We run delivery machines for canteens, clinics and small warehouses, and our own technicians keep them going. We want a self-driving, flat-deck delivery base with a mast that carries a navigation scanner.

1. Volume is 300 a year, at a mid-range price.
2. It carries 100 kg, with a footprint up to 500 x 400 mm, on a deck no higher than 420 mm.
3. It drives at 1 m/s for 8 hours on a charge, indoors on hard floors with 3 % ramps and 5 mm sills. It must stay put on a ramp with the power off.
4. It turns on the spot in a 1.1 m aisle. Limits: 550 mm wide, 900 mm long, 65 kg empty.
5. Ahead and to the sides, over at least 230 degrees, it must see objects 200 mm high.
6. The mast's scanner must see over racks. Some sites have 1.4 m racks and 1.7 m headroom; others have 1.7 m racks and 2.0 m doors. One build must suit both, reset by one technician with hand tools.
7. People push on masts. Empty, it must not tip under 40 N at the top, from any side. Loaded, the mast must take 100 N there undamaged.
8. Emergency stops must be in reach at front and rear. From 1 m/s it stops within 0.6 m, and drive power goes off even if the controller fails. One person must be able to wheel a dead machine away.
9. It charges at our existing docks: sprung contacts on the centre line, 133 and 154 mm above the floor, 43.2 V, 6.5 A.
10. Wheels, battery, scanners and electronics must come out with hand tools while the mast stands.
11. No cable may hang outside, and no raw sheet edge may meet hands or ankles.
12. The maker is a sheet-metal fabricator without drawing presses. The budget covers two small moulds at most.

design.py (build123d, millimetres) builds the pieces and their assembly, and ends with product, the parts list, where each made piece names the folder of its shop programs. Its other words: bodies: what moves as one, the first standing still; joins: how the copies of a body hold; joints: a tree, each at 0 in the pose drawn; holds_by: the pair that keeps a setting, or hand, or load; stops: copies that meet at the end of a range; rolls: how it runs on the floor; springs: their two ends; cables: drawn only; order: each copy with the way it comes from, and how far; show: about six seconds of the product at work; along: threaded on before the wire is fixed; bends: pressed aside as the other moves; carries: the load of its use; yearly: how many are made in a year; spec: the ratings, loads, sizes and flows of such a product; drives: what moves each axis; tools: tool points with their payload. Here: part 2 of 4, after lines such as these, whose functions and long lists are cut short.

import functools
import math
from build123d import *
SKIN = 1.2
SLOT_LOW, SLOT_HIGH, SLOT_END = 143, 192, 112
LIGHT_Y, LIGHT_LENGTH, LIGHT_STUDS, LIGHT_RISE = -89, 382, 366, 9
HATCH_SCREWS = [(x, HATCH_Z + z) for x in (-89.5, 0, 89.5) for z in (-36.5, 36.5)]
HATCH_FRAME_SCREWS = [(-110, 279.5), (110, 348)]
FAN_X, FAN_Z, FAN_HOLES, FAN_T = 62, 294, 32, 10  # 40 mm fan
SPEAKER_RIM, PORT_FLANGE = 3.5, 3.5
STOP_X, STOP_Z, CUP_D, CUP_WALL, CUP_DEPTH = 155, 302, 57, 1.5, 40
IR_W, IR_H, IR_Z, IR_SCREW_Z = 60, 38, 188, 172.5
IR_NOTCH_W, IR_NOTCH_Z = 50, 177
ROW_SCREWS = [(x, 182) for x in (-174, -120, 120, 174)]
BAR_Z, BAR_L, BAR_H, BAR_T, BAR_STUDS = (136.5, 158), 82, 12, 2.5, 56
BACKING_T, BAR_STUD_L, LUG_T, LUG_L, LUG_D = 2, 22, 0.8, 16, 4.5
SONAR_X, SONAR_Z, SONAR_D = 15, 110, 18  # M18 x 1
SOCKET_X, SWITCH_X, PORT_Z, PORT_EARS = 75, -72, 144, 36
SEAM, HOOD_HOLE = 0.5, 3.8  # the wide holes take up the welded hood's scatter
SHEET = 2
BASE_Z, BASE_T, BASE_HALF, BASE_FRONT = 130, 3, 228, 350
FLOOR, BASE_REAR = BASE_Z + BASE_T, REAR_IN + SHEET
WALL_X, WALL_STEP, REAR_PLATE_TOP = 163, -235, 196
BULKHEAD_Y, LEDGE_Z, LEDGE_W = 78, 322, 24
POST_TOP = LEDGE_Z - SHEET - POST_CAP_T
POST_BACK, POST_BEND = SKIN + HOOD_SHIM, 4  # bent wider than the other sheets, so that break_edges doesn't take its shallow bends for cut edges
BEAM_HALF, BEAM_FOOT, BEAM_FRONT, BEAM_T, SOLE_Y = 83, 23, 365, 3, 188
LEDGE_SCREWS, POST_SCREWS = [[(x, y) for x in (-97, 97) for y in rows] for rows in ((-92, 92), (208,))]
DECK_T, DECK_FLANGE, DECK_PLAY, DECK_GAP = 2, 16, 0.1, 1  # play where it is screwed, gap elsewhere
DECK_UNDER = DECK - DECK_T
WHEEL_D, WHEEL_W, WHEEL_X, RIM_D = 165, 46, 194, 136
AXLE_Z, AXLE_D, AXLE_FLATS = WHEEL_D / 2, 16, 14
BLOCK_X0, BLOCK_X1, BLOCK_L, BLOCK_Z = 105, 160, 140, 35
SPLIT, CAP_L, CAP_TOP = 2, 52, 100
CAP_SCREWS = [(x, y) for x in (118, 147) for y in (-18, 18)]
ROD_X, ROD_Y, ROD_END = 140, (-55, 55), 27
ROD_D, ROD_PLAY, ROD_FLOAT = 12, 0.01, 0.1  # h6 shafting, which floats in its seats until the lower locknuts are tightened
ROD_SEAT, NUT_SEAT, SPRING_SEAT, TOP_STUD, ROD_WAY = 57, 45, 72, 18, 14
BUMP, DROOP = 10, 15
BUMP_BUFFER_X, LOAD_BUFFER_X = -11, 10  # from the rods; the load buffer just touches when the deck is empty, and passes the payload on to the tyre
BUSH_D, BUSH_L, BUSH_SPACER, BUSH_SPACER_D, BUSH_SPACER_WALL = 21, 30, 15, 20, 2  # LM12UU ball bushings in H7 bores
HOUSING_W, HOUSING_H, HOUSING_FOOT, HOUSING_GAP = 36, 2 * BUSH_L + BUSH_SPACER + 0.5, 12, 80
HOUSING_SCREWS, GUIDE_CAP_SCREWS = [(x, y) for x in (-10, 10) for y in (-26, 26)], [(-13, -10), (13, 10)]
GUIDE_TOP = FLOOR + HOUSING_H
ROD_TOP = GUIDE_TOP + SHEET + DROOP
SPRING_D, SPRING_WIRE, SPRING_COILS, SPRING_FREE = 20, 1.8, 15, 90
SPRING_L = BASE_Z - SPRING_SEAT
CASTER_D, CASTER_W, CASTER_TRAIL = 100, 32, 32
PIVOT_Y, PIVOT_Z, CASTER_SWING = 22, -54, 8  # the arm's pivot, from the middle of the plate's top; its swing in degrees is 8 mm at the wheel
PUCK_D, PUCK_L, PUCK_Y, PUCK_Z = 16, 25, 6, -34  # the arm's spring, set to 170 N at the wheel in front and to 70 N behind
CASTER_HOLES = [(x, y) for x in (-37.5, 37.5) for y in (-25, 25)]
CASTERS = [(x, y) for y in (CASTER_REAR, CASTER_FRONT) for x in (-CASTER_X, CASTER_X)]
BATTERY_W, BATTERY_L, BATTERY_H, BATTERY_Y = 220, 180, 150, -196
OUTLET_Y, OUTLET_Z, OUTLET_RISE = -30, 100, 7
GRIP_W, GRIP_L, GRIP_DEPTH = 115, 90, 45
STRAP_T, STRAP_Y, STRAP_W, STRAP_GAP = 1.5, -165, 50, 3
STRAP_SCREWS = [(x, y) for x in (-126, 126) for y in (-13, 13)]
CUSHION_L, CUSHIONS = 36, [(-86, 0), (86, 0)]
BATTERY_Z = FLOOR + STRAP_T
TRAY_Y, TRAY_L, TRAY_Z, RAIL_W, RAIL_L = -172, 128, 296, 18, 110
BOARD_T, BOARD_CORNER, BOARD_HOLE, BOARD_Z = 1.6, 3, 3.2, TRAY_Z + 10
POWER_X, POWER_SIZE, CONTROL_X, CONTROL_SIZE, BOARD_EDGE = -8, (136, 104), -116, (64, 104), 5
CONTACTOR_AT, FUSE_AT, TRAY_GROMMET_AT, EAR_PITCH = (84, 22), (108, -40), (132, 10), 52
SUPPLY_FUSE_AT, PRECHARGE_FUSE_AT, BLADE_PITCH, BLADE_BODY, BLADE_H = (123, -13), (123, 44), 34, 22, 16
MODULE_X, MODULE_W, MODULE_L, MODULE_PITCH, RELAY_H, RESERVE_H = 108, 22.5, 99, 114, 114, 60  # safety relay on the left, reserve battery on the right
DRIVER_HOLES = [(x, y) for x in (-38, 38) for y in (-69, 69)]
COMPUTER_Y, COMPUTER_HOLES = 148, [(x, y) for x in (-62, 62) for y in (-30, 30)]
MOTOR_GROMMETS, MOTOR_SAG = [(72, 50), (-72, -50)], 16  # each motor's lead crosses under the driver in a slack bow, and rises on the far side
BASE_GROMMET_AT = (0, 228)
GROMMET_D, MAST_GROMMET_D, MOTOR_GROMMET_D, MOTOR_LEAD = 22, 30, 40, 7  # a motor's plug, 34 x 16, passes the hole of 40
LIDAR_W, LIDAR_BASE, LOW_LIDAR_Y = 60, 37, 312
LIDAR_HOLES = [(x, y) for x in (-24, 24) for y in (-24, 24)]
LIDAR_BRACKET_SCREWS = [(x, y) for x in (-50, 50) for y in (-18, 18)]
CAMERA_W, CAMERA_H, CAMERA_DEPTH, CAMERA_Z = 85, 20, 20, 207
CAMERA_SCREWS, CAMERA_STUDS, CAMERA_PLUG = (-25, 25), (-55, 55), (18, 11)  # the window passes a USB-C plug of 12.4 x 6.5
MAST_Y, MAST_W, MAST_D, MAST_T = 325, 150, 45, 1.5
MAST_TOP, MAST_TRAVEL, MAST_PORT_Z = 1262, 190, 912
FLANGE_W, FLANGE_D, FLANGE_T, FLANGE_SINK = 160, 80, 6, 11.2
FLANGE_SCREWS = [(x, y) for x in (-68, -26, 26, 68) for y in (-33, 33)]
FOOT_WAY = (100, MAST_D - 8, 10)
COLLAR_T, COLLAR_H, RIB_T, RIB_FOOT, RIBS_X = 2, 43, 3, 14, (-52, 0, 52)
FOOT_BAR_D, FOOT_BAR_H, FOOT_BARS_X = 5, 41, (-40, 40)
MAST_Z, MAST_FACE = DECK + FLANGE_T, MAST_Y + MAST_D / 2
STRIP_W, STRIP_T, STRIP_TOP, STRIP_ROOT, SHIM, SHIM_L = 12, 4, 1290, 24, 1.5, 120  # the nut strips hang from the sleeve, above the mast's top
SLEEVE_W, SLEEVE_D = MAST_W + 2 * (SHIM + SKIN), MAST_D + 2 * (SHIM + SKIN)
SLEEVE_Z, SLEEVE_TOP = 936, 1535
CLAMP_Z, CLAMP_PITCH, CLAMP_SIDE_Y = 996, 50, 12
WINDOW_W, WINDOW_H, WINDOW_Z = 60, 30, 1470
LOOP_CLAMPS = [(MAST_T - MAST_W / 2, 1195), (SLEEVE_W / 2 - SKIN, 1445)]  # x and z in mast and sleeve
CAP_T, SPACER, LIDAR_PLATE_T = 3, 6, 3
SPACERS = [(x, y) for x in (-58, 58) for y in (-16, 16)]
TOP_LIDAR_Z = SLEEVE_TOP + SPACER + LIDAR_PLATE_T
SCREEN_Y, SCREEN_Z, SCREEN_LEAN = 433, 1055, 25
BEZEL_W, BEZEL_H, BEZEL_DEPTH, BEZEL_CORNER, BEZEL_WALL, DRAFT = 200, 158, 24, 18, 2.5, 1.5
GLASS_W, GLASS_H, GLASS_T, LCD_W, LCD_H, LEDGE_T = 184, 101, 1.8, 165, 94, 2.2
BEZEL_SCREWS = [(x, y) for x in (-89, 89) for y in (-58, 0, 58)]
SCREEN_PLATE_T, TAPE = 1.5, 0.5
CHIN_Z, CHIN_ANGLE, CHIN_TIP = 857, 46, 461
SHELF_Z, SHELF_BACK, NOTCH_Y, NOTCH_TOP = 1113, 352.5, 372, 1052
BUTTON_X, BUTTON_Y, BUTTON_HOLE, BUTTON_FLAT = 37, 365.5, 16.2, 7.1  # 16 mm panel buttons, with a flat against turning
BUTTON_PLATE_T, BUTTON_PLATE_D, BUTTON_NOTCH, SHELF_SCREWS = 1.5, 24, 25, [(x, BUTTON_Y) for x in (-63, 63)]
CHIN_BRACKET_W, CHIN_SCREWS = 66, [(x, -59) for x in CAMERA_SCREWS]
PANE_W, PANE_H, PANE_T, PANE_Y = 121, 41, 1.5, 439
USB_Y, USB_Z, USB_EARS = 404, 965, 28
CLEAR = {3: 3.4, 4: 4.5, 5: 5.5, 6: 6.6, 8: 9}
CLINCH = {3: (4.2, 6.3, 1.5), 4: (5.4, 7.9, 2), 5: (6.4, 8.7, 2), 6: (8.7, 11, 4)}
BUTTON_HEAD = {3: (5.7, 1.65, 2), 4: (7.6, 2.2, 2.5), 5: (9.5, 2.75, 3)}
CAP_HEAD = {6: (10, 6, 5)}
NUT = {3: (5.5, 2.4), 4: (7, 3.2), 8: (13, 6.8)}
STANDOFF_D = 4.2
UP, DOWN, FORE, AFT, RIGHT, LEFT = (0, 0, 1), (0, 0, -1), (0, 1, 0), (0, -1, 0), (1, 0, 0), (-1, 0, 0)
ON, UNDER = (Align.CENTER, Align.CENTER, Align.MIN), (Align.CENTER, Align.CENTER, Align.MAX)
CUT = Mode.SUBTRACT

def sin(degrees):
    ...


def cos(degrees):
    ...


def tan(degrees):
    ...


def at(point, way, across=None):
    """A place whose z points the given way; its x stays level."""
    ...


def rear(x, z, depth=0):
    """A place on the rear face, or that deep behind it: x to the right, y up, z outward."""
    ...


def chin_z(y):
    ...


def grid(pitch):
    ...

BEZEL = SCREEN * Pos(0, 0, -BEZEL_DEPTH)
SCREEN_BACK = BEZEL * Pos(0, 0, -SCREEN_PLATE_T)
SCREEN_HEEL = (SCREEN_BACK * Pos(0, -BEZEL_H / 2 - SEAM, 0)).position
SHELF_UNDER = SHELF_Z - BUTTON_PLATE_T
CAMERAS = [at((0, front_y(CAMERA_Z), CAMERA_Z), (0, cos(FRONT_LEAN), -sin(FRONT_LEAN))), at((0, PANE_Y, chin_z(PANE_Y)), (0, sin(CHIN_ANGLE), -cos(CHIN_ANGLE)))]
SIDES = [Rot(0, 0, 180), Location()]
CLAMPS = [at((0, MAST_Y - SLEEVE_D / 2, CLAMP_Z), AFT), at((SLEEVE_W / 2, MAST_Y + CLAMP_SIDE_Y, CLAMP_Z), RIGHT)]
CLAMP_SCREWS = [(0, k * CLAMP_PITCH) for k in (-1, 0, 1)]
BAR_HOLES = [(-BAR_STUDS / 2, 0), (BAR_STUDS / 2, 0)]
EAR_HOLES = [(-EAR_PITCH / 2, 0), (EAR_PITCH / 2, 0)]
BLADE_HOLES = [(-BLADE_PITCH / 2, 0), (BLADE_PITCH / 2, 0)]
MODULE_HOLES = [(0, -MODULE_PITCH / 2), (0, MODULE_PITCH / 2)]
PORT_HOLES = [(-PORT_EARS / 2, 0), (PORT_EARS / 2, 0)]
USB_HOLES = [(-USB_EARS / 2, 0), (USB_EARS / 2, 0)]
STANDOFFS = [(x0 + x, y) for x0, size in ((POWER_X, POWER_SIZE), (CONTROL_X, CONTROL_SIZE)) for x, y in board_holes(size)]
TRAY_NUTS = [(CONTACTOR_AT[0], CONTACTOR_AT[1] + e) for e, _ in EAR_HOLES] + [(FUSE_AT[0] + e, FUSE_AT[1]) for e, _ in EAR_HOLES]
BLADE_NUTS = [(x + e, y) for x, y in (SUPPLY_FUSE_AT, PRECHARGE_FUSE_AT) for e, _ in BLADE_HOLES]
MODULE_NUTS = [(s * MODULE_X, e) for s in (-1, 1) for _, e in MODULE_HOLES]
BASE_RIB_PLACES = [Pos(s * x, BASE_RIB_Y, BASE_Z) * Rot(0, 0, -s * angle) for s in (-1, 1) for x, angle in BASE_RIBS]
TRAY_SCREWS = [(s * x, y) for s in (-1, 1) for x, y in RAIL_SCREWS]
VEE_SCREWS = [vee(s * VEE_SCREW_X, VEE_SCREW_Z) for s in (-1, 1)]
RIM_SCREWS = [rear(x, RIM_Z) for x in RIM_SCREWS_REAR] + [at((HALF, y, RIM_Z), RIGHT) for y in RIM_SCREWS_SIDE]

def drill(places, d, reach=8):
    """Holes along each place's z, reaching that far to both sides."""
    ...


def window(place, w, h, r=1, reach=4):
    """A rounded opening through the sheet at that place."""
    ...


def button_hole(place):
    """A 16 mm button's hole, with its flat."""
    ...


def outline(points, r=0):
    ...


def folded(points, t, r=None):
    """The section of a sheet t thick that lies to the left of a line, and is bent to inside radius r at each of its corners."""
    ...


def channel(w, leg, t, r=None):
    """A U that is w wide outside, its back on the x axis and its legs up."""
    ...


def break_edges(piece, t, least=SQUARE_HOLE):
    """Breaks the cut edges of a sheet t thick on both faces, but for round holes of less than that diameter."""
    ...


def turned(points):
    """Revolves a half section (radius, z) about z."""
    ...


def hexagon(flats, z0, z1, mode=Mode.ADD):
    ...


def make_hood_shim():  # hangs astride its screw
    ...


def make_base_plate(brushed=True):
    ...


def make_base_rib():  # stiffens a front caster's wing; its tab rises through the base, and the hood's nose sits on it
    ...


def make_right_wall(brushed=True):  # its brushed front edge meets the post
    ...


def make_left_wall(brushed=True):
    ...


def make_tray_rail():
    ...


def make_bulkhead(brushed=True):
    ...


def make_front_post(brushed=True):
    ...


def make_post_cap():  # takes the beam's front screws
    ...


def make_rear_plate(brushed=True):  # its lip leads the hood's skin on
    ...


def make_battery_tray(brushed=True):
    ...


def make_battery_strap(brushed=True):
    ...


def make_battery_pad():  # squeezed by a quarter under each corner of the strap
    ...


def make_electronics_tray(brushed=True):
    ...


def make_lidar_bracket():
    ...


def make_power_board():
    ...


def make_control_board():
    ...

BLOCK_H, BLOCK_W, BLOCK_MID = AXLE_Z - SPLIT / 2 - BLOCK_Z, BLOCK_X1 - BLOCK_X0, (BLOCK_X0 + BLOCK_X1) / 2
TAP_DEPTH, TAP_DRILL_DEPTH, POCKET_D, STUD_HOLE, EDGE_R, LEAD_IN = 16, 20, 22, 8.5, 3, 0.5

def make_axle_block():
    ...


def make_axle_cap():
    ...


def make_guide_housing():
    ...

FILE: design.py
def make_guide_cap():  # shuts the bushings in, and stops the droop washer
    with BuildPart() as cap:
        with BuildSketch():
            RectangleRounded(HOUSING_W, (BLOCK_L - HOUSING_GAP) / 2, EDGE_R)
        extrude(amount=SHEET)
        drill([(0, 0)], ROD_D + 1)
        drill(GUIDE_CAP_SCREWS, CLEAR[4])
    return cap.part


ROD_L, ROD_STUD, RELIEF_D, RELIEF = ROD_TOP - ROD_SEAT, ROD_SEAT - ROD_END, 6.2, 2.5
TOMMY_D, TOMMY_Z = 2.5, ROD_L + TOP_STUD - 4


def make_guide_rod():  # M8 at both ends
    r, neck = (ROD_D - ROD_PLAY) / 2, RELIEF_D / 2

    def end(z, way, stud):
        return [(r, z - way * LEAD_IN), (r - LEAD_IN, z), (neck, z), (neck, z + way * RELIEF), (4, z + way * RELIEF), (4, z + way * (stud - 1)), (3, z + way * stud), (0, z + way * stud)]

    with BuildPart() as rod:
        turned(end(0, -1, ROD_STUD)[::-1] + end(ROD_L, 1, TOP_STUD))
        drill([at((0, 0, TOMMY_Z), FORE)], TOMMY_D)  # a pin holds the rod here while its lower nut is tightened
    return rod.part


def make_bushing_spacer():
    with BuildPart() as spacer:
        Cylinder(BUSH_SPACER_D / 2, BUSH_SPACER, align=ON)
        Hole(BUSH_SPACER_D / 2 - BUSH_SPACER_WALL)
    return spacer.part


def make_suspension_spring():
    with BuildPart() as spring:
        Cylinder(SPRING_D / 2, SPRING_L, align=ON)
        Hole(SPRING_D / 2 - SPRING_WIRE)
    return spring.part


# ---------------------------------------------------------------- Mast and console


def mast_channel(w, d, t, height):
    """The back and sides of a mast section, about the mast's axis."""
    extrude(Pos(0, -d / 2) * channel(w, d, t, MAST_T), amount=height)


def mast_plate(w, d, t, height):
    """The front plate that is welded between a channel's legs."""
    with Locations((0, (d - t) / 2)):
        Box(w - 2 * t, t, height, align=ON)


def make_foot_flange():
    with BuildPart() as flange:
        with BuildSketch():
            RectangleRounded(FLANGE_W, FLANGE_D, 3)
            RectangleRounded(*FOOT_WAY, mode=CUT)
        extrude(amount=FLANGE_T)
        with Locations(*[(*p, FLANGE_T) for p in FLANGE_SCREWS]):
            CounterSinkHole(CLEAR[5] / 2, FLANGE_SINK / 2, counter_sink_angle=90)
    return flange.part


def make_foot_collar():
    with BuildPart() as collar:
        mast_channel(MAST_W + 2 * COLLAR_T, MAST_D + 2 * COLLAR_T, COLLAR_T, COLLAR_H)
    return collar.part


def make_collar_front():
    with BuildPart() as plate:
        mast_plate(MAST_W + 2 * COLLAR_T, MAST_D + 2 * COLLAR_T, COLLAR_T, COLLAR_H)
    return plate.part


def make_foot_rib():
    with BuildPart() as rib:
        extrude(Plane.YZ * outline([(0, 0), (RIB_FOOT, 0), (RIB_FOOT, 2), (2, COLLAR_H), (0, COLLAR_H)]), amount=RIB_T / 2, both=True)
    return rib.part


def make_foot_bar():
    with BuildPart() as bar:
        Box(RIB_T, FOOT_BAR_D, FOOT_BAR_H, align=(Align.CENTER, Align.MIN, Align.MIN))
    return bar.part


def make_mast_channel(brushed=True):
    with BuildPart() as mast:
        mast_channel(MAST_W, MAST_D, MAST_T, MAST_TOP - MAST_Z)
        for clamp in CLAMPS:  # the slots' ends stop the sleeve
            window(Pos(0, -MAST_Y, MAST_TRAVEL / 2 - MAST_Z) * clamp * Rot(0, 0, 90), 2 * CLAMP_PITCH + MAST_TRAVEL + 4, CLEAR[4], 3, 5)
        if brushed:
            break_edges(mast, MAST_T)
    return mast.part


def make_mast_front():
    with BuildPart() as plate:
        mast_plate(MAST_W, MAST_D, MAST_T, MAST_TOP - MAST_Z)
        window(at((0, MAST_D / 2, MAST_PORT_Z - MAST_Z), FORE), 100, 36, 12)  # cable way to the console
    return plate.part


def make_sleeve_channel(brushed=True):
    with BuildPart() as sleeve:
        mast_channel(SLEEVE_W, SLEEVE_D, SKIN, SLEEVE_TOP - SLEEVE_Z)
        drill([Pos(0, -MAST_Y, -SLEEVE_Z) * clamp * Pos(*p) for clamp in CLAMPS for p in CLAMP_SCREWS], CLEAR[4])
        window(at((0, -SLEEVE_D / 2, WINDOW_Z - SLEEVE_Z), AFT), WINDOW_W, WINDOW_H)
        if brushed:
            break_edges(sleeve, SKIN)
    return sleeve.part


def make_sleeve_front(brushed=True):
    with BuildPart() as plate:
        mast_plate(SLEEVE_W, SLEEVE_D, SKIN, SLEEVE_TOP - SLEEVE_Z)
        if brushed:
            break_edges(plate, SKIN)
    return plate.part


def make_sleeve_cap():
    with BuildPart() as cap:
        with BuildSketch():
            RectangleRounded(SLEEVE_W - 2 * SKIN, SLEEVE_D - 2 * SKIN, 2)
        extrude(amount=-CAP_T)
        drill(SPACERS, CLINCH[4][0])
        window(Location(), 96, 36, 8)  # way to the antennas and the cable clamp
    return cap.part


def make_lidar_plate():
    with BuildPart() as plate:
        with BuildSketch():
            RectangleRounded(134, SLEEVE_D, 4)
            RectangleRounded(LIDAR_W + 8, LIDAR_W + 6, 4)
        extrude(amount=LIDAR_PLATE_T)
        drill(SPACERS, CLEAR[4])
        drill(LIDAR_HOLES, CLEAR[3])
        drill([(0, 0)], 20)
    return plate.part


def make_nut_strip():  # its bevelled tip leads it into the mast
    tip, top = SLEEVE_Z - CLAMP_Z, STRIP_TOP - CLAMP_Z
    with BuildPart() as strip:
        extrude(Plane.YZ * outline([(tip, -STRIP_T), (top, -STRIP_T), (top, 0), (tip + STRIP_T, 0)]), amount=STRIP_W / 2, both=True)
        drill(CLAMP_SCREWS, CLINCH[4][0])
    return strip.part


def make_strip_root():  # stands a nut strip off the sleeve by the shim and the mast's wall
    with BuildPart() as root:
        Box(STRIP_W, STRIP_ROOT, SHIM + MAST_T, align=UNDER)
    return root.part


def make_sleeve_shim():
    with BuildPart() as shim:
        with BuildSketch():
            RectangleRounded(STRIP_W + 2, SHIM_L, 2)
        extrude(amount=-SHIM)
        drill(CLAMP_SCREWS, CLEAR[4])
    return shim.part


def make_antenna_window():
    with BuildPart() as pane:
        with BuildSketch():
            RectangleRounded(WINDOW_W + 14, WINDOW_H + 14, 3)
        extrude(amount=-PANE_T)
    return pane.part


CONSOLE_FLOOR = SLEEVE_Z - 1
CONSOLE_STEP = [(SHELF_BACK, NOTCH_TOP), (NOTCH_Y, NOTCH_TOP), (NOTCH_Y, CONSOLE_FLOOR), (MAST_FACE, CONSOLE_FLOOR)]


def shelf(z):
    """The console's top at that height, from the screen plate back."""
    return [(SCREEN_HEEL.Y - (z - SCREEN_HEEL.Z) * tan(SCREEN_LEAN), z), (SHELF_BACK, z)]


CONSOLE_SIDE = [(MAST_FACE, CHIN_Z), (CHIN_TIP, chin_z(CHIN_TIP)), (CHIN_TIP, SCREEN_HEEL.Z + (CHIN_TIP - SCREEN_HEEL.Y) * tan(SCREEN_LEAN)), (SCREEN_HEEL.Y, SCREEN_HEEL.Z),
                *shelf(SHELF_Z), *CONSOLE_STEP]


def make_console_right(brushed=True):
    with BuildPart() as side:
        extrude(Plane.YZ.offset(MAST_W / 2) * outline(CONSOLE_SIDE), amount=SKIN, dir=LEFT)
        if brushed:
            break_edges(side, SKIN)
    return side.part


def make_console_left(brushed=True):
    with BuildPart() as side:
        extrude(Plane.YZ.offset(-MAST_W / 2) * outline(CONSOLE_SIDE), amount=SKIN, dir=RIGHT)
        port = at((-MAST_W / 2, USB_Y, USB_Z), LEFT)
        window(port, 13, 12)  # USB type B
        drill([port * Pos(*p) for p in USB_HOLES], CLEAR[3])
        if brushed:
            break_edges(side, SKIN)
    return side.part


def make_console_chin():
    heel = MAST_FACE + SKIN * sin(CHIN_ANGLE)
    with BuildPart() as chin:
        section = folded([(heel, chin_z(heel)), (CHIN_TIP, chin_z(CHIN_TIP)), (CHIN_TIP, CONSOLE_SIDE[2][1] - 0.6)], SKIN)
        extrude(Plane.YZ * section, amount=MAST_W / 2 - SKIN, both=True)
        window(CAMERAS[1], CAMERA_W + 1, CAMERA_H + 1, CAMERA_H)
    return chin.part


def make_chin_bracket():  # holds the chin's camera from the screen plate
    back, rise = CAMERAS[1] * Pos(0, 0, -CAMERA_DEPTH), Vector(0, cos(CHIN_ANGLE), sin(CHIN_ANGLE))
    to_knee = -Plane(SCREEN_BACK).to_local_coords(back.position).Z / cos(CHIN_ANGLE - SCREEN_LEAN)
    line = [back.position - rise * (CAMERA_H / 2 + 1), back.position + rise * to_knee, (SCREEN_BACK * Pos(0, CHIN_SCREWS[0][1] + 7)).position]
    with BuildPart() as bracket:
        extrude(Plane.YZ * folded([(p.Y, p.Z) for p in line], SKIN), amount=CHIN_BRACKET_W / 2, both=True)
        drill([back * Pos(x, 0) for x in CAMERA_SCREWS], CLEAR[3], 3)
        window(back, *CAMERA_PLUG, 2)
        drill([SCREEN_BACK * Pos(*p) for p in CHIN_SCREWS], CLINCH[3][0], 3)
    return bracket.part


def make_console_back():
    with BuildPart() as back:
        extrude(Plane.YZ * folded(shelf(SHELF_UNDER) + CONSOLE_STEP, SKIN), amount=MAST_W / 2 - SKIN, both=True)
        with Locations(*[(s * BUTTON_X, BUTTON_Y, SHELF_UNDER) for s in (-1, 1)]):  # the buttons' nuts pass these
            Box(BUTTON_NOTCH, 40, 3 * SKIN, align=UNDER, mode=CUT)
        drill([(*p, SHELF_UNDER) for p in SHELF_SCREWS], CLINCH[3][0], 3)
    return back.part


def make_button_plate():  # takes the buttons on the bench, and lies flush between the console's sides
    with BuildPart() as plate:
        with BuildSketch():
            with Locations((0, SHELF_BACK)):
                RectangleRounded(MAST_W - 2 * (SKIN + SEAM), BUTTON_PLATE_D, 1, align=(Align.CENTER, Align.MIN))
        extrude(amount=-BUTTON_PLATE_T)
        for s in (-1, 1):
            button_hole(Pos(s * BUTTON_X, BUTTON_Y))
        drill(SHELF_SCREWS, CLEAR[3])
    return plate.part


def make_screen_plate():
    with BuildPart() as plate:
        with BuildSketch():
            RectangleRounded(BEZEL_W - 1, BEZEL_H - 1, BEZEL_CORNER)
            with Locations((0, 6)):
                RectangleRounded(132, 112, 6, mode=CUT)
        extrude(amount=SCREEN_PLATE_T)
        drill(BEZEL_SCREWS + CHIN_SCREWS, CLEAR[3])
    return plate.part


def make_bezel():
    glass_seat, under = BEZEL_DEPTH - GLASS_T - TAPE, BEZEL_DEPTH - BEZEL_WALL
    with BuildPart() as bezel:
        with BuildSketch():
            RectangleRounded(BEZEL_W, BEZEL_H, BEZEL_CORNER)
        extrude(amount=BEZEL_DEPTH, taper=DRAFT)
        fillet(bezel.edges().group_by(Axis.Z)[-1], 2)
        with BuildSketch():
            RectangleRounded(BEZEL_W - 2 * BEZEL_WALL, BEZEL_H - 2 * BEZEL_WALL, BEZEL_CORNER - BEZEL_WALL)
        extrude(amount=under, taper=DRAFT, mode=CUT)
        fillet(bezel.edges().filter_by_position(Axis.Z, under - 0.01, under + 0.01), 1)
        with Locations(*BEZEL_SCREWS):  # bosses for 2.9 screws
            Cone(2.9, 3.15, under, align=ON)
            Cone(1.8, 1.65, 8, align=ON, mode=CUT)
            Cone(1.25, 1.05, under, align=ON, mode=CUT)
        with BuildSketch(Plane.XY.offset(glass_seat - LEDGE_T)):  # ledge behind the glass
            RectangleRounded(GLASS_W + 5, GLASS_H + 5, 6)
        extrude(amount=LEDGE_T)
        with BuildSketch(Plane.XY.offset(glass_seat)):
            RectangleRounded(GLASS_W + 1, GLASS_H + 1, 4.5)
        extrude(amount=GLASS_T + TAPE, mode=CUT)
        window(Pos(0, 0, glass_seat), LCD_W + 1, LCD_H + 1, 2)
    return bezel.part


def tape(outside, inside):
    """A frame of acrylic foam tape, which lets the pane that it bonds grow with heat."""
    with BuildPart() as frame:
        with BuildSketch():
            RectangleRounded(*outside)
            RectangleRounded(*inside, mode=CUT)
        extrude(amount=TAPE)
    return frame.part


def make_display_tape():
    return tape((GLASS_W, GLASS_H, 4), (LCD_W + 1, LCD_H + 1, 2))


def make_window_tape():
    return tape((PANE_W, PANE_H, 5), (CAMERA_W + 6, CAMERA_H + 6, 5))


def make_camera_window():
    with BuildPart() as pane:
        with BuildSketch():
            RectangleRounded(PANE_W, PANE_H, 5)
        extrude(amount=PANE_T)
    return pane.part


# ---------------------------------------------------------------- Bought units

# The hub motor lies along z, outboard up, about the tyre's middle
HUB_BORE, HUB_BEARING_D, HUB_BEARING_W, HUB_BEARINGS = 17, 35, 10, (-27, 17)
STATOR_D, STACK, TEETH, MAGNETS, MAGNET_T, AIR_GAP = 108, 24, 27, 30, 3, 0.7
HUB_ROOM, HUB_COVER_Z, HUB_SCREWS_R = STATOR_D / 2 + AIR_GAP + MAGNET_T, -20, 63
BACK_IRON_T = 3.5
BRAKE_BORE, BRAKE_D, BRAKE_FACE, ARMATURE_T, BRAKE_GAP, LINING_BORE, LINING_T = 44, 92, 25.5, 2.8, 0.15, 84, 1  # drawn released; its springs press with 345 N
LINING_Z = BRAKE_FACE + ARMATURE_T + BRAKE_GAP


def make_hub_axle():
    inboard, shoulder = BLOCK_X0 - 2 - WHEEL_X, BLOCK_X1 - WHEEL_X
    with BuildPart() as axle:
        turned([(4, inboard), (AXLE_D / 2 - LEAD_IN, inboard), (AXLE_D / 2, inboard + LEAD_IN), (AXLE_D / 2, shoulder), (HUB_BORE / 2, shoulder), (HUB_BORE / 2, -17),
                (11, -17), (11, 17), (HUB_BORE / 2, 17), (HUB_BORE / 2, 27), (0, 27), (0, -12), (4, -12)])
        with Locations(*[(0, s * (AXLE_FLATS / 2 + 2), inboard) for s in (-1, 1)]):
            Box(AXLE_D, 4, shoulder - inboard, align=ON, mode=CUT)
        with Locations(at((0, 0, -14.5), AFT)):
            Cylinder(2, 12, align=ON, mode=CUT)
    return axle.part


def make_hub_stator():
    with BuildPart() as stator:
        with BuildSketch():
            Circle(34)
            with PolarLocations(42, TEETH):
                Rectangle(20, 4)
            with PolarLocations(STATOR_D / 2 - 1.3, TEETH):
                Rectangle(2.2, 10)
            with PolarLocations(21, 5):
                Circle(6.5, mode=CUT)
            Circle(11, mode=CUT)
        extrude(amount=STACK / 2, both=True)
    return stator.part


def make_hub_winding():
    with BuildPart() as winding:
        with BuildSketch(Plane.YZ.offset(35.5), mode=Mode.PRIVATE) as turn:
            RectangleRounded(8, STACK + 7, 3)
            Rectangle(4, STACK, mode=CUT)
        coil = extrude(turn.sketch, amount=15, mode=Mode.PRIVATE)
        with PolarLocations(0, TEETH):
            add(coil)
        with Locations((0, 0, STACK / 2)):
            Cylinder(37, 2.5, align=ON)
            Cylinder(32, 2.5, align=ON, mode=CUT)
    return winding.part


def make_hub_sensor_board():
    with BuildPart() as board:
        revolve(Plane.XZ * outline([(38, -17.1), (52, -17.1), (52, -15.5), (38, -15.5)]), Axis.Z, 100)
    return board.part


def make_hub_brake_magnet():  # with its coil and springs
    with BuildPart() as magnet:
        turned([(11, STACK / 2), (26, STACK / 2), (26, 16), (BRAKE_D / 2, 16), (BRAKE_D / 2, BRAKE_FACE), (BRAKE_BORE / 2, BRAKE_FACE), (BRAKE_BORE / 2, 16), (11, 16)])
    return magnet.part


def make_hub_magnets():
    with BuildPart() as ring:
        with BuildSketch():
            Circle(HUB_ROOM)
            Circle(HUB_ROOM - MAGNET_T, mode=CUT)
            with PolarLocations(HUB_ROOM - MAGNET_T, MAGNETS):
                Rectangle(4, 0.8, mode=CUT)
        extrude(amount=STACK / 2, both=True)
    return ring.part


def make_hub_back_iron():  # a steel ring, cast into the rim, that carries the flux from magnet to magnet
    with BuildPart() as ring:
        Cylinder(HUB_ROOM + BACK_IRON_T, STACK)
        Hole(HUB_ROOM)
    return ring.part


def make_hub_rotor():
    seat, r, pocket, floor = HUB_BEARING_D / 2, RIM_D / 2, BRAKE_D / 2 + 1, LINING_Z + LINING_T
    with BuildPart() as rotor:
        turned([(0, 29), (15, 29), (15, 27), (seat, 27), (seat, 17), (21, 17), (21, floor), (pocket, floor), (pocket, 19), (HUB_ROOM, 19), (HUB_ROOM, HUB_COVER_Z), (r, HUB_COVER_Z),
                (r, 22), (51, 22), (50, 30), (48, 32), (14, 32), (13, 35), (0, 35)])
        Cylinder(HUB_ROOM + BACK_IRON_T, STACK, mode=CUT)
        with Locations((0, 0, HUB_COVER_Z)), PolarLocations(HUB_SCREWS_R, 6):
            Cylinder(1.5, 8, align=ON, mode=CUT)
    return rotor.part


def make_hub_cover():
    seat, z = HUB_BEARING_D / 2, HUB_COVER_Z
    with BuildPart() as cover:
        turned([(9, -29), (21, -29), (24, z - 3), (RIM_D / 2, z - 3), (RIM_D / 2, z), (HUB_ROOM, z), (HUB_ROOM, z + 2), (HUB_ROOM - 2, z + 2), (HUB_ROOM - 2, z),
                (21, z), (21, -17), (seat, -17), (seat, -27), (15, -27), (15, -27.5), (9, -27.5)])
        with Locations((0, 0, z - 3)), PolarLocations(HUB_SCREWS_R, 6):
            Cylinder(1.5, 3, align=ON, mode=CUT)
    return cover.part


def make_hub_bearing():  # 6003-2RS
    with BuildPart() as bearing:
        Cylinder(HUB_BEARING_D / 2, HUB_BEARING_W, align=ON)
        Hole(11.4)
    return bearing.part


def make_hub_bearing_ring():  # 6003-2RS, inner ring
    with BuildPart() as ring:
        Cylinder(11.3, HUB_BEARING_W, align=ON)
        Hole(HUB_BORE / 2)
    return ring.part


def make_ball_bushing():  # LM12UU
    with BuildPart() as bushing:
        Cylinder(BUSH_D / 2, BUSH_L, align=ON)
        Hole(ROD_D / 2)
        chamfer(bushing.edges().filter_by(GeomType.CIRCLE), LEAD_IN)
    return bushing.part


def tread(bore, d, w, crown, shoulder):
    """Revolves a solid tyre, whose crown falls so far to each side and blends into its walls."""
    with BuildSketch(Plane.XZ, mode=Mode.PRIVATE) as section:
        with BuildLine():
            Polyline((d / 2 - crown, w / 2), (bore / 2, w / 2), (bore / 2, -w / 2), (d / 2 - crown, -w / 2))
            ThreePointArc((d / 2 - crown, w / 2), (d / 2, 0), (d / 2 - crown, -w / 2))
        make_face()
        fillet(section.vertices().group_by(Axis.X)[-1], shoulder)
    revolve(section.sketch, Axis.Z)


def make_tyre():
    with BuildPart() as tyre:
        tread(RIM_D, WHEEL_D, WHEEL_W, 10, 8)
    return tyre.part


# A caster lies about its swivel, its wheel trailing toward -y; it is drawn on its droop stop, where the empty robot stands
CASTER_AXLE, CROWN, CASTER_T, CASTER_LEG = CASTER_D / 2 - BASE_Z, -17.9, 3, CASTER_W / 2 + 3
CASTER_TAIL, CASTER_TOE, TOE_TOP = -CASTER_TRAIL - 11, PUCK_Y + PUCK_L + CASTER_T, PIVOT_Z + 7
PIVOT = at((0, PIVOT_Y, PIVOT_Z), RIGHT)


def make_caster_plate():
    with BuildPart() as plate:
        with BuildSketch():
            RectangleRounded(95, 70, 8)
        extrude(amount=-3)
        turned([(0, -3), (31, -3), (31, -9), (8, -9), (8, -18), (14, -18), (14, -21), (0, -21)])
        drill(CASTER_HOLES, CLEAR[6] + 1)
    return plate.part


def make_caster_fork():  # its front wall takes the spring, with the screw that sets it, and stops the arm's toe; its crown stops the arm's back
    inside = CASTER_LEG + CASTER_T + 0.5
    leg = outline([(-8, CROWN + CASTER_T), (PIVOT_Y - 9, PIVOT_Z - 8), (CASTER_TOE, PIVOT_Z - 8), (CASTER_TOE, CROWN + CASTER_T)], 3)
    with BuildPart() as fork:
        with Locations((0, CASTER_TAIL, CROWN)):
            Box(2 * inside, CASTER_TOE - CASTER_TAIL, CASTER_T, align=(Align.CENTER, Align.MIN, Align.MIN))
        turned([(0, CROWN), (33, CROWN), (33, -12), (30, -9.1), (0, -9.1)])
        Hole(8.1)
        for s in (-1, 1):
            extrude(Plane.YZ.offset(s * inside) * leg, amount=CASTER_T, dir=(s, 0, 0))
        with Locations((0, CASTER_TOE, TOE_TOP)):
            Box(2 * inside, CASTER_T, CROWN - TOE_TOP, align=(Align.CENTER, Align.MAX, Align.MIN))
        with Locations(at((0, CASTER_TOE, PUCK_Z), FORE)):
            Cylinder(6, 5, align=ON)
        with Locations(PIVOT):
            Cylinder(6, 2 * (inside + CASTER_T + 2))
            Cylinder(6, 2 * inside, mode=CUT)
            Cylinder(4, 2 * inside)
    return fork.part


def make_caster_arm():
    corner = 3
    top = PIVOT_Z + corner + (CROWN - corner - PIVOT_Z - (PIVOT_Y - CASTER_TAIL - corner) * sin(CASTER_SWING)) / cos(CASTER_SWING)
    cheek = outline([(CASTER_TAIL, top), (CASTER_TAIL, CASTER_AXLE - 9), (9 - CASTER_TRAIL, CASTER_AXLE - 9), (CASTER_TOE + 2, PIVOT_Z - 5), (CASTER_TOE + 2, TOE_TOP),
                     (PIVOT_Y, TOE_TOP), (PUCK_Y + 4, top)], corner)
    with BuildPart() as arm:
        for s in (-1, 1):
            extrude(Plane.YZ.offset(s * CASTER_LEG) * cheek, amount=CASTER_T, dir=(s, 0, 0))
        with Locations((0, PUCK_Y, PUCK_Z)):  # the spring's seat
            Box(2 * CASTER_LEG, CASTER_T, PUCK_D, align=(Align.CENTER, Align.MAX, Align.CENTER))
        drill([PIVOT], 8.1, CASTER_W)
        with Locations(at((0, -CASTER_TRAIL, CASTER_AXLE), RIGHT)):
            Cylinder(4, 2 * CASTER_LEG + 24)
            Cylinder(6.5, 2 * CASTER_LEG + 16)
            Cylinder(7, 2 * CASTER_LEG - 4, mode=CUT)
            Cylinder(4, 2 * CASTER_LEG)
    return arm.part


def make_caster_spring():
    return make_ring(6.5, PUCK_D, PUCK_L)


def make_caster_wheel():
    with BuildPart() as wheel:
        tread(CASTER_D - 28, CASTER_D, CASTER_W, 10, 8)
        turned([(4.05, -16.9), (11, -16.9), (12, -13), (CASTER_D / 2 - 14, -14.5), (CASTER_D / 2 - 14, 14.5), (12, 13), (11, 16.9), (4.05, 16.9)])
    return wheel.part


def case(w, l, h, r=3, z=0):
    with BuildSketch(mode=Mode.PRIVATE) as plan:
        RectangleRounded(w, l, r)
    extrude(Pos(0, 0, z) * plan.sketch, amount=h)


def make_battery():
    with BuildPart() as battery:
        case(BATTERY_W, BATTERY_L, BATTERY_H, 6)
        with Locations(*[(s * BATTERY_W / 2, OUTLET_Y, OUTLET_Z) for s in (-1, 1)]):  # power plug on the right, switch and CAN plug on the left
            Box(2 * OUTLET_RISE, 46, 18)
        window(Pos(0, 0, BATTERY_H), GRIP_W, GRIP_L, 10, GRIP_DEPTH)
        with Locations((0, 0, BATTERY_H)):  # carrying handle, over the middle
            Box(GRIP_W, 20, 12, align=UNDER)
    return battery.part


def make_servo_driver():
    with BuildPart() as driver:
        case(97, 150, 3)
        case(97, 126, 31)
        with Locations((-25, 0, 31), (25, 0, 31), (0, -50, 31)):
            Box(34, 16, 16)
        with Locations((0, 42, 31)), GridLocations(10, 0, 9, 1):
            Box(5, 34, 10, mode=CUT)
        drill(DRIVER_HOLES, CLEAR[4])
    return driver.part


def make_computer():
    with BuildPart() as computer:
        case(140, 90, 38)
        with Locations((0, -18, 38)), GridLocations(10, 0, 13, 1):
            Box(6, 54, 14, mode=CUT)
        with Locations((0, 27, 38)):
            Box(130, 20, 8)
        drill(COMPUTER_HOLES, 4)
    return computer.part


def make_contactor():
    with BuildPart() as contactor:
        case(EAR_PITCH + 12, 28, 3)
        case(38, 30, 30)
        with Locations((-10, 0, 30), (10, 0, 30)):
            Cylinder(4, 8)
        drill(EAR_HOLES, CLEAR[4])
    return contactor.part

def make_fuse_holder():
    with BuildPart() as holder:
        case(EAR_PITCH + 12, 22, 3)
        case(40, 22, 18)
        drill(EAR_HOLES, CLEAR[4])
    return holder.part


def make_blade_fuse():  # in its holder
    with BuildPart() as holder:
        case(BLADE_PITCH + 10, 14, 3)
        case(BLADE_BODY, 14, BLADE_H, 2)
        drill(BLADE_HOLES, CLEAR[4])
    return holder.part


def module(height):
    """A narrow case on a foot with two ears."""
    case(MODULE_W, MODULE_PITCH + 12, 3)
    case(MODULE_W, MODULE_L, height, 1.5)
    drill(MODULE_HOLES, CLEAR[4])


def make_safety_relay():
    with BuildPart() as relay:
        module(RELAY_H)
        with Locations(*[(0, s * MODULE_L / 2, RELAY_H) for s in (-1, 1)]):  # terminal steps
            Box(MODULE_W, 28, 22, align=UNDER, mode=CUT)
    return relay.part


def make_reserve_battery():
    with BuildPart() as reserve:
        module(RESERVE_H)
    return reserve.part


def make_fan():
    with BuildPart() as fan:
        case(40, 40, FAN_T)
        Hole(18.5)
        Cylinder(9, FAN_T, align=ON)
        with Locations((0, 0, FAN_T / 2)), PolarLocations(13.5, 7), Locations(Rot(40, 0, 0)):
            Box(11, 9, 0.8)
        drill(grid(FAN_HOLES), CLEAR[3], 12)
    return fan.part


def make_speaker():
    with BuildPart() as speaker:
        case(40, 40, SPEAKER_RIM)
        turned([(0, SPEAKER_RIM), (18, SPEAKER_RIM), (11, 11), (11, 17), (0, 17)])
        Cone(17, 6, 6, align=ON, mode=CUT)
        drill(grid(FAN_HOLES), CLEAR[3])
    return speaker.part


def make_led_strip():
    with BuildPart() as strip:
        Box(LIGHT_LENGTH - 44, 10, 1, align=UNDER)
        with Locations((0, 0, -1)), GridLocations(16, 0, 21, 1):
            Box(5, 5, 1.6, align=UNDER)
    return strip.part


def make_low_lidar():
    with BuildPart() as lidar:
        case(LIDAR_W, LIDAR_W, LIDAR_BASE)
        Cylinder(24, LIDAR_BASE + 46, align=ON)
        fillet(lidar.edges().group_by(Axis.Z)[-1], 1.5)
        drill(LIDAR_HOLES, 3, 6)
    return lidar.part


def make_top_lidar_base():
    with BuildPart() as base:
        case(LIDAR_W, LIDAR_W, LIDAR_BASE)
        window(at((0, -LIDAR_W / 2, 15), AFT), 42, 20, 2, 0.6)
        drill([at((x, -LIDAR_W / 2, 13), AFT) for x in (-11, 11)], 9, 3)
        drill(LIDAR_HOLES, 3, 6)
    return base.part


def make_top_lidar_window():
    with BuildPart() as hood:
        case(LIDAR_W, LIDAR_W, 2)
        turned([(0, 2), (28, 2), (26, 4), (20.5, 41), (21.5, 43), (21.5, 48), (20.5, 49), (0, 49)])
    return hood.part


def make_depth_camera():
    with BuildPart() as camera:
        with BuildSketch():
            SlotOverall(CAMERA_W, CAMERA_H)
        extrude(amount=-CAMERA_DEPTH)
        drill([(x, 0) for x in (-22.5, 0, 22.5)], 11, 1)
        with Locations(*[(x, 0, -1) for x in (-22.5, 0, 22.5)]):
            Cone(4, 2.5, 0.8, align=ON)
        drill([(x, 0, -CAMERA_DEPTH) for x in CAMERA_SCREWS], 3, 6)
        window(Pos(0, 0, -CAMERA_DEPTH), 8.4, 2.6, 1.3, 6.2)  # USB-C
    return camera.part


def make_dock_receiver():
    with BuildPart() as receiver:
        with Locations((0, 2, -SHEET)):
            Box(IR_W + 4, IR_H + 4, 16, align=UNDER)
        with Locations((0, IR_NOTCH_Z + 0.2 - IR_Z)):
            Box(IR_NOTCH_W - 2, 30, SHEET, align=(Align.CENTER, Align.MIN, Align.MAX))
        with Locations((0, REAR_PLATE_TOP + 0.2 - IR_Z)):
            Box(IR_W + 4, 14, SHEET, align=(Align.CENTER, Align.MIN, Align.MAX))
        for s in (-1, 1):
            window(Pos(s * 11.5, -1), 21, 16, 1, 9)
        drill([(0, IR_SCREW_Z - IR_Z, -SHEET)], 3, 6)
    return receiver.part


def make_sonar():
    with BuildPart() as sonar:
        turned([(0, -18), (SONAR_D / 2 - 1, -18), (SONAR_D / 2, -17), (SONAR_D / 2, 0), (11.5, 0), (11, 1.6), (8, 1.6), (7.5, 1.2), (0, 1.2)])
    return sonar.part


def port_body():
    """The flanged body of a rear socket or switch, whose nose fills the rear plate's opening."""
    case(26, 11, SHEET, 1, -SHEET)
    case(PORT_EARS + 8, 13, PORT_FLANGE, 2, -SHEET - PORT_FLANGE)
    case(24, 13, 14, 1, -SHEET - 14)
    drill(PORT_HOLES, CLEAR[3])


def make_charge_socket():
    with BuildPart() as socket:
        port_body()
        window(Location(), 10.4, 5.2, 1, 7)  # XT30, female
        case(8.4, 3.6, 7, 1, -7)
        drill([(-2.5, 0), (2.5, 0)], 2, 7)
    return socket.part


def make_power_switch():
    with BuildPart() as switch:
        port_body()
        with Locations((-2, 0.3)):
            Box(5, 4, 3, align=ON)
    return switch.part


def make_usb_socket():
    with BuildPart() as socket:
        case(USB_EARS + 9, 12, 6, 3, -6)
        case(18, 16, 22, 2, -22)
        window(Location(), 8.5, 7.8, 1, 8)
        drill(USB_HOLES, 3)
    return socket.part


def button_body(head):
    """A 16 mm panel button under this head, with a flat along its shank."""
    turned([(0, -28), (7.5, -28), (7.5, -10), (8, -10), (8, 0), (10, 0), *head])
    with Locations((BUTTON_FLAT - 0.1, 0)):
        Box(2, 16, 28, align=(Align.MIN, Align.CENTER, Align.MAX), mode=CUT)


def make_stop_button():
    with BuildPart() as button:
        button_body([(10, 6), (6, 7), (6, 13), (14, 14), (14, 21), (11, 25), (5, 27), (0, 27.5)])
    return button.part


def make_start_button():
    with BuildPart() as button:
        button_body([(10, 18), (8, 21), (0, 22)])
    return button.part


def make_panel_nut(d):
    with BuildPart() as nut:
        hexagon(d + 3, 0, 3)
        Hole(d / 2)
    return nut.part


def make_display_glass():
    with BuildPart() as glass:
        case(GLASS_W, GLASS_H, GLASS_T, 4, -GLASS_T)
    return glass.part


def make_display_panel():
    with BuildPart() as panel:
        case(LCD_W, LCD_H, 6, 2, -GLASS_T - 6)
    return panel.part


def make_display_board():
    with BuildPart() as board:
        case(120, 72, BOARD_T, 2, -GLASS_T - 6 - BOARD_T)
        with Locations((0, 10, -GLASS_T - 6 - BOARD_T), (-35, -22, -GLASS_T - 6 - BOARD_T), (35, -22, -GLASS_T - 6 - BOARD_T)):
            Box(24, 14, 5, align=UNDER)
    return board.part


def make_antenna():
    with BuildPart() as antenna:
        case(26, 22, 1, 1, -1)
    return antenna.part


def make_buffer(d, height):
    with BuildPart() as buffer:
        Cylinder(d / 2, height, align=UNDER)
        Cylinder(3, 12, align=ON)
    return buffer.part


def make_grommet(hole, panel):
    r, lip, face = hole / 2, 1.5, 2
    with BuildPart() as grommet:
        turned([(r - 3, face), (r - 3, -panel - face), (r, -panel - face), (r + lip, -panel - 0.5), (r + lip, -panel), (r, -panel), (r, 0), (r + lip, 0), (r + lip, 1), (r, face)])
    return grommet.part


def make_motor_grommet():  # split, so that it goes round the lead behind its plug
    with BuildPart() as grommet:
        add(make_grommet(MOTOR_GROMMET_D, BASE_T))
        with Locations((0, 0, 2)):
            Cylinder(MOTOR_GROMMET_D / 2 - 2, BASE_T + 4, align=UNDER)
        Hole(MOTOR_LEAD / 2)
        Box(MOTOR_GROMMET_D, 0.2, 20, align=(Align.MIN, Align.CENTER, Align.CENTER), mode=CUT)
    return grommet.part


def make_loop_clamp():
    with BuildPart() as clamp:
        case(32, 24, 1.5, 2)
        Box(30, 10, 8, align=ON)
        with Locations((0, 0, 4)):
            Box(27, 10, 5, mode=CUT)
    return clamp.part


def make_ring_terminal():
    with BuildPart() as lug:
        with BuildSketch():
            Circle(4)
            Rectangle(LUG_L / 2 + 1, 3, align=(Align.MIN, Align.CENTER))
            Circle(2.15, mode=CUT)
        extrude(amount=LUG_T)
        with Locations(at((LUG_L / 2, 0, LUG_D / 2), RIGHT)):
            Cylinder(LUG_D / 2, LUG_L / 2, align=ON)
    return lug.part


def make_cable_clip():
    with BuildPart() as clip:
        case(22, 10, 6, 2)
        drill([(0, 0)], 3)
        with Locations((-7, 0, 3), (7, 0, 3)):
            Box(4, 10, 2, mode=CUT)
    return clip.part


def make_ring(bore, d, h):
    with BuildPart() as ring:
        Cylinder(d / 2, h, align=ON)
        Hole(bore / 2)
    return ring.part


@functools.cache
def make_button_screw(d, length):
    across, high, key = BUTTON_HEAD[d]
    with BuildPart() as screw:
        turned([(0, -length), (d * 0.39, -length), (d / 2, d * 0.12 - length), (d / 2, 0), (across / 2, 0), (across / 2, high * 0.2), (across * 0.38, high * 0.7), (across * 0.22, high), (0, high)])
        hexagon(key, high * 0.4, high, CUT)
    return screw.part


@functools.cache
def make_cap_screw(d, length):
    across, high, key = CAP_HEAD[d]
    with BuildPart() as screw:
        turned([(0, -length), (d * 0.4, -length), (d / 2, d * 0.1 - length), (d / 2, 0), (across / 2, 0), (across / 2, high * 0.9), (across * 0.45, high), (0, high)])
        hexagon(key, high * 0.45, high, CUT)
    return screw.part


def make_foot_screw():
    with BuildPart() as screw:
        turned([(0, -16), (2, -16), (2.5, -15.5), (2.5, -3.1), (5.6, 0), (0, 0)])
        hexagon(3, -2.2, 0, CUT)
    return screw.part


def make_bezel_screw():
    with BuildPart() as screw:
        turned([(0, -19), (0.3, -19), (1.45, -16.7), (1.45, 0), (2.75, 0), (2.75, 1.4), (1.8, 2.4), (0, 2.4)])
        with Locations((0, 0, 2.4)), PolarLocations(0, 2, angular_range=180):
            Box(2.8, 0.7, 1.3, align=UNDER, mode=CUT)
    return screw.part


@functools.cache
def make_nut(d, collar=0):
    flats, high = NUT[d]
    with BuildPart() as nut:
        hexagon(flats, 0, high)
        if collar:
            Cylinder(flats * 0.46, high + collar, align=ON)
        Hole(d / 2)
    return nut.part


@functools.cache
def make_clinch_nut(d):
    shank, across, high = CLINCH[d]
    with BuildPart() as nut:
        turned([(d / 2, -0.9), (shank / 2, -0.9), (shank / 2, 0), (across / 2, 0), (across / 2, high), (d / 2, high)])
    return nut.part


@functools.cache
def make_stud(d, length):  # its head is pressed flush into the sheet and isn't drawn
    with BuildPart() as stud:
        turned([(0, 0), (d / 2, 0), (d / 2, length - d * 0.12), (d * 0.39, length), (0, length)])
    return stud.part


# ---------------------------------------------------------------- Assembly

FLIP = Rot(180, 0, 0)
HUBS = [side * at((WHEEL_X, 0, AXLE_Z), RIGHT) for side in SIDES]
SWIVELS = [Pos(x, y, BASE_Z) * Rot(0, 0, 180 * (y > 0)) for x, y in CASTERS]
RODS = [side * Pos(ROD_X, y) for side in SIDES for y in ROD_Y]
BARS = [rear(0, z) for z in BAR_Z]
PORTS = [rear(x, PORT_Z, SKIN) for x in (SOCKET_X, SWITCH_X)]
FAN, SPEAKER = [rear(s * FAN_X, FAN_Z, SKIN + SHEET) * FLIP for s in (1, -1)]
CUP_FLOOR = rear(STOP_X, STOP_Z, SKIN + CUP_DEPTH)
BUTTONS = [CUP_FLOOR, Pos(BUTTON_X, BUTTON_Y, SHELF_Z), Pos(-BUTTON_X, BUTTON_Y, SHELF_Z)]
USB = at((SKIN - MAST_W / 2, USB_Y, USB_Z), LEFT)
TRAY = Pos(0, TRAY_Y, TRAY_Z)
LUGS = [bar * Pos(*hole, -SKIN - SHEET - BACKING_T - 5) * FLIP * Rot(0, 0, turn) for bar, hole, turn in zip(BARS, BAR_HOLES, (-135, -45))]
WINDOW = at((0, MAST_Y - SLEEVE_D / 2 + SKIN, WINDOW_Z), AFT)


def on(places, piece, points=((0, 0),), z=0, turn=Location()):
    """Copies of a piece at each point of each place, z above it."""
    return [place * Pos(x, y, z) * turn * piece for place in places for x, y in points]


if __name__ == "__main__":
    here, m3, m4 = [Location()], make_button_screw(3, 6), make_button_screw(4, 8)
    assembly = Compound(children=[
        Pos(0, 0, BASE_Z) * make_base_plate(),  # Base plate-1
        Location() * make_left_wall(),  # Left wall-1
        Location() * make_right_wall(),  # Right wall-1
        *on(SIDES, make_bulkhead()),  # Bulkhead
        Location() * make_front_post(),  # Front post-1
        Pos(0, 0, POST_TOP) * make_post_cap(),  # Post cap-1
        *on(BASE_RIB_PLACES, make_base_rib()),  # Base rib
        Location() * make_rear_plate(),  # Rear plate-1
        *on([TRAY * side for side in SIDES], make_tray_rail()),  # Tray rail
        *on(VEE_SCREWS, make_hood_shim(), z=-POST_BACK),  # Hood shim
        *on([rear(*p) for p in ROW_SCREWS], make_clinch_nut(3), z=-SKIN - SHEET, turn=FLIP),  # Clinch nut M3
        *on(VEE_SCREWS, make_clinch_nut(3), z=-POST_BACK - SHEET, turn=FLIP),  # Clinch nut M3
        *on([rear(*p) for p in HATCH_SCREWS + HATCH_FRAME_SCREWS], make_clinch_nut(3), z=-SKIN - SHEET, turn=FLIP),  # Clinch nut M3
        *on(RIM_SCREWS, make_clinch_nut(3), z=-SKIN - DECK_PLAY - DECK_T, turn=FLIP),  # Clinch nut M3
        *on([SCREEN_BACK], make_clinch_nut(3), CHIN_SCREWS, -SKIN, FLIP),  # Clinch nut M3
        *on(here, make_clinch_nut(3), SHELF_SCREWS, SHELF_UNDER - SKIN, FLIP),  # Clinch nut M3
        *on([Pos(*p) for p in CASTERS], make_clinch_nut(6), CASTER_HOLES, FLOOR),  # Clinch nut M6
        *on([side * Pos(ROD_X, 0) for side in SIDES], make_clinch_nut(6), HOUSING_SCREWS, BASE_Z, FLIP),  # Clinch nut M6
        *on([Pos(0, STRAP_Y)], make_clinch_nut(5), STRAP_SCREWS, BASE_Z, FLIP),  # Clinch nut M5
        *on(here, make_clinch_nut(5), LEDGE_SCREWS, LEDGE_Z - SHEET, FLIP),  # Clinch nut M5
        *on([Pos(0, MAST_Y)], make_clinch_nut(5), FLANGE_SCREWS, DECK_UNDER - BEAM_T, FLIP),  # Clinch nut M5
        *on(SWIVELS, make_caster_plate()),  # Caster plate
        *on(SWIVELS, make_caster_fork()),  # Caster fork
        *on(SWIVELS, make_caster_arm()),  # Caster arm
        *on([s * at((0, PUCK_Y, PUCK_Z), FORE) for s in SWIVELS], make_caster_spring()),  # Caster spring
        *on([s * at((0, -CASTER_TRAIL, CASTER_AXLE), RIGHT) for s in SWIVELS], make_caster_wheel()),  # Caster wheel
        *on([Pos(*p) for p in CASTERS], make_cap_screw(6, 12), CASTER_HOLES, BASE_Z - 3, FLIP),  # Caster screw, thread lock
        *on(SIDES, make_guide_housing(), [(ROD_X, 0)], FLOOR),  # Guide housing
        *on(RODS, make_ball_bushing(), z=FLOOR),  # Ball bushing
        *on(RODS, make_bushing_spacer(), z=FLOOR + BUSH_L),  # Bushing spacer
        *on(RODS, make_ball_bushing(), z=FLOOR + BUSH_L + BUSH_SPACER),  # Ball bushing
        *on(RODS, make_guide_cap(), z=GUIDE_TOP),  # Guide cap
        *on([side * Pos(ROD_X, 0) for side in SIDES], make_cap_screw(6, 20), HOUSING_SCREWS, FLOOR + HOUSING_FOOT),  # Housing screw, thread lock
        *on(SIDES, make_buffer(16, BASE_Z - CAP_TOP - BUMP), [(ROD_X + BUMP_BUFFER_X, 0)], BASE_Z),  # Bump buffer
        *on(SIDES, make_buffer(20, BASE_Z - CAP_TOP), [(ROD_X + LOAD_BUFFER_X, 0)], BASE_Z),  # Load buffer
        *on(SIDES, make_axle_block(), [(BLOCK_MID, 0)], BLOCK_Z),  # Axle block
        *on(SIDES, make_axle_cap(), [(BLOCK_MID, 0)], AXLE_Z + SPLIT / 2),  # Axle cap
        *on(SIDES, make_cap_screw(6, 30), CAP_SCREWS, CAP_TOP),  # Axle screw, thread lock
        *on(RODS, make_guide_rod(), z=ROD_SEAT),  # Guide rod
        *on(RODS, make_suspension_spring(), z=SPRING_SEAT),  # Suspension spring
        *on(RODS, make_ring(8.4, 16, 1.6), z=ROD_TOP),  # Droop washer
        *on(RODS, make_nut(8, 2.4), z=NUT_SEAT, turn=FLIP),  # Locknut
        *on(RODS, make_nut(8, 2.4), z=ROD_TOP + 1.6),  # Locknut
        *on(HUBS, make_hub_axle()),  # Hub motor axle
        *on(HUBS, make_hub_stator()),  # Hub motor stator
        *on(HUBS, make_hub_winding()),  # Hub motor winding
        *on(HUBS, make_hub_sensor_board(), turn=Rot(0, 0, -140)),  # Hub motor encoder board
        *[hub * Pos(0, 0, z) * make_hub_bearing_ring() for hub in HUBS for z in HUB_BEARINGS],  # Hub bearing inner ring
        *[hub * Pos(0, 0, z) * make_hub_bearing() for hub in HUBS for z in HUB_BEARINGS],  # Hub bearing outer ring
        *on(HUBS, make_hub_brake_magnet()),  # Hub brake magnet
        *on(HUBS, make_ring(BRAKE_BORE, BRAKE_D, ARMATURE_T), z=BRAKE_FACE),  # Hub brake armature
        *on(HUBS, make_ring(LINING_BORE, BRAKE_D, LINING_T), z=LINING_Z),  # Hub brake lining
        *on(HUBS, make_hub_magnets()),  # Hub motor magnets
        *on(HUBS, make_hub_back_iron()),  # Hub motor back iron
        *on(HUBS, make_hub_rotor()),  # Hub motor rotor
        *on(HUBS, make_hub_cover()),  # Hub motor cover
        *on(HUBS, make_tyre()),  # Tyre
        *on(here, make_motor_grommet(), MOTOR_GROMMETS, FLOOR),  # Motor grommet
        Pos(*BASE_GROMMET_AT, FLOOR) * make_grommet(GROMMET_D, BASE_T),  # Base grommet-1
        TRAY * Pos(*TRAY_GROMMET_AT, SHEET) * make_grommet(GROMMET_D, SHEET),  # Tray grommet-1
        Pos(0, MAST_Y, DECK_UNDER) * make_grommet(MAST_GROMMET_D, BEAM_T),  # Mast grommet-1
        *on([at((x, MAST_Y, z), LEFT if x > 0 else RIGHT) for x, z in LOOP_CLAMPS], make_loop_clamp()),  # Loop clamp
        Pos(0, 0, FLOOR) * make_servo_driver(),  # Servo driver-1
        Pos(0, COMPUTER_Y, FLOOR) * make_computer(),  # Navigation computer-1
        Pos(-MODULE_X, 0, FLOOR) * make_safety_relay(),  # Safety relay-1
        Pos(MODULE_X, 0, FLOOR) * make_reserve_battery(),  # Reserve battery-1
        *on(here, m4, DRIVER_HOLES, FLOOR + 3),  # Screw M4
        *on([Pos(0, COMPUTER_Y)], m4, COMPUTER_HOLES, BASE_Z, FLIP),  # Screw M4
        *on([Pos(0, LOW_LIDAR_Y)], m4, LIDAR_BRACKET_SCREWS, BASE_Z - SHEET, FLIP),  # Screw M4
        *on([TRAY], m4, TRAY_NUTS, SHEET + 3),  # Screw M4
        *on([TRAY], m4, TRAY_SCREWS, SHEET),  # Screw M4
        *on(RODS, m4, GUIDE_CAP_SCREWS, GUIDE_TOP + SHEET),  # Screw M4
        *on([TRAY], m4, BLADE_NUTS, SHEET + 3),  # Screw M4
        *on(here, m4, MODULE_NUTS, FLOOR + 3),  # Screw M4
        Pos(0, LOW_LIDAR_Y, BASE_Z) * FLIP * make_lidar_bracket(),  # Lidar bracket-1
        Pos(0, LOW_LIDAR_Y, SLOT_LOW - LIDAR_BASE) * make_low_lidar(),  # Low lidar-1
        *on([Pos(0, LOW_LIDAR_Y)], m3, LIDAR_HOLES, SLOT_LOW - LIDAR_BASE - SHEET, FLIP),  # Screw M3
        *on([TRAY], m3, STANDOFFS, BOARD_Z - TRAY_Z + BOARD_T),  # Screw M3
        *on(CAMERAS, m3, [(x, 0) for x in CAMERA_SCREWS], -CAMERA_DEPTH - SKIN, FLIP),  # Screw M3
        *on([Pos(0, MAST_Y)], m3, LIDAR_HOLES, TOP_LIDAR_Z - LIDAR_PLATE_T, FLIP),  # Screw M3
        *on([BEZEL], m3, CHIN_SCREWS),  # Screw M3
        Pos(0, BATTERY_Y, FLOOR) * make_battery_tray(),  # Battery tray-1
        Pos(0, BATTERY_Y, BATTERY_Z) * make_battery(),  # Battery-1
        *on([Pos(0, STRAP_Y)], make_battery_pad(), CUSHIONS, BATTERY_Z + BATTERY_H - 1),  # Battery pad
        Pos(0, STRAP_Y, BATTERY_Z) * make_battery_strap(),  # Battery strap-1
        *on([Pos(0, STRAP_Y)], make_button_screw(5, 10), STRAP_SCREWS, BATTERY_Z + STRAP_T),  # Screw M5, thread lock
        *on(here, make_button_screw(5, 10), LEDGE_SCREWS + POST_SCREWS, LEDGE_Z + BEAM_T),  # Screw M5, thread lock
        TRAY * make_electronics_tray(),  # Electronics tray-1
        *on([TRAY], make_ring(3, STANDOFF_D, BOARD_Z - TRAY_Z), STANDOFFS),  # Standoff
        *on([TRAY], make_clinch_nut(4), TRAY_NUTS, 0, FLIP),  # Clinch nut M4
        *on([TRAY], make_clinch_nut(4), TRAY_SCREWS, -SHEET, FLIP),  # Clinch nut M4
        *on(here, make_clinch_nut(4), DRIVER_HOLES, BASE_Z, FLIP),  # Clinch nut M4
        *on([Pos(0, LOW_LIDAR_Y)], make_clinch_nut(4), LIDAR_BRACKET_SCREWS, FLOOR),  # Clinch nut M4
        *on([Pos(0, MAST_Y)], make_clinch_nut(4), SPACERS, SLEEVE_TOP - CAP_T, FLIP),  # Clinch nut M4
        *on([TRAY], make_clinch_nut(4), BLADE_NUTS, 0, FLIP),  # Clinch nut M4
        *on(here, make_clinch_nut(4), MODULE_NUTS, BASE_Z, FLIP),  # Clinch nut M4
        Pos(POWER_X, TRAY_Y, BOARD_Z) * make_power_board(),  # Power board-1
        Pos(CONTROL_X, TRAY_Y, BOARD_Z) * make_control_board(),  # Control board-1
        TRAY * Pos(*CONTACTOR_AT, SHEET) * Rot(0, 0, 90) * make_contactor(),  # Contactor-1
        TRAY * Pos(*FUSE_AT, SHEET) * make_fuse_holder(),  # Main fuse-1
        TRAY * Pos(*SUPPLY_FUSE_AT, SHEET) * make_blade_fuse(),  # Supply fuse-1
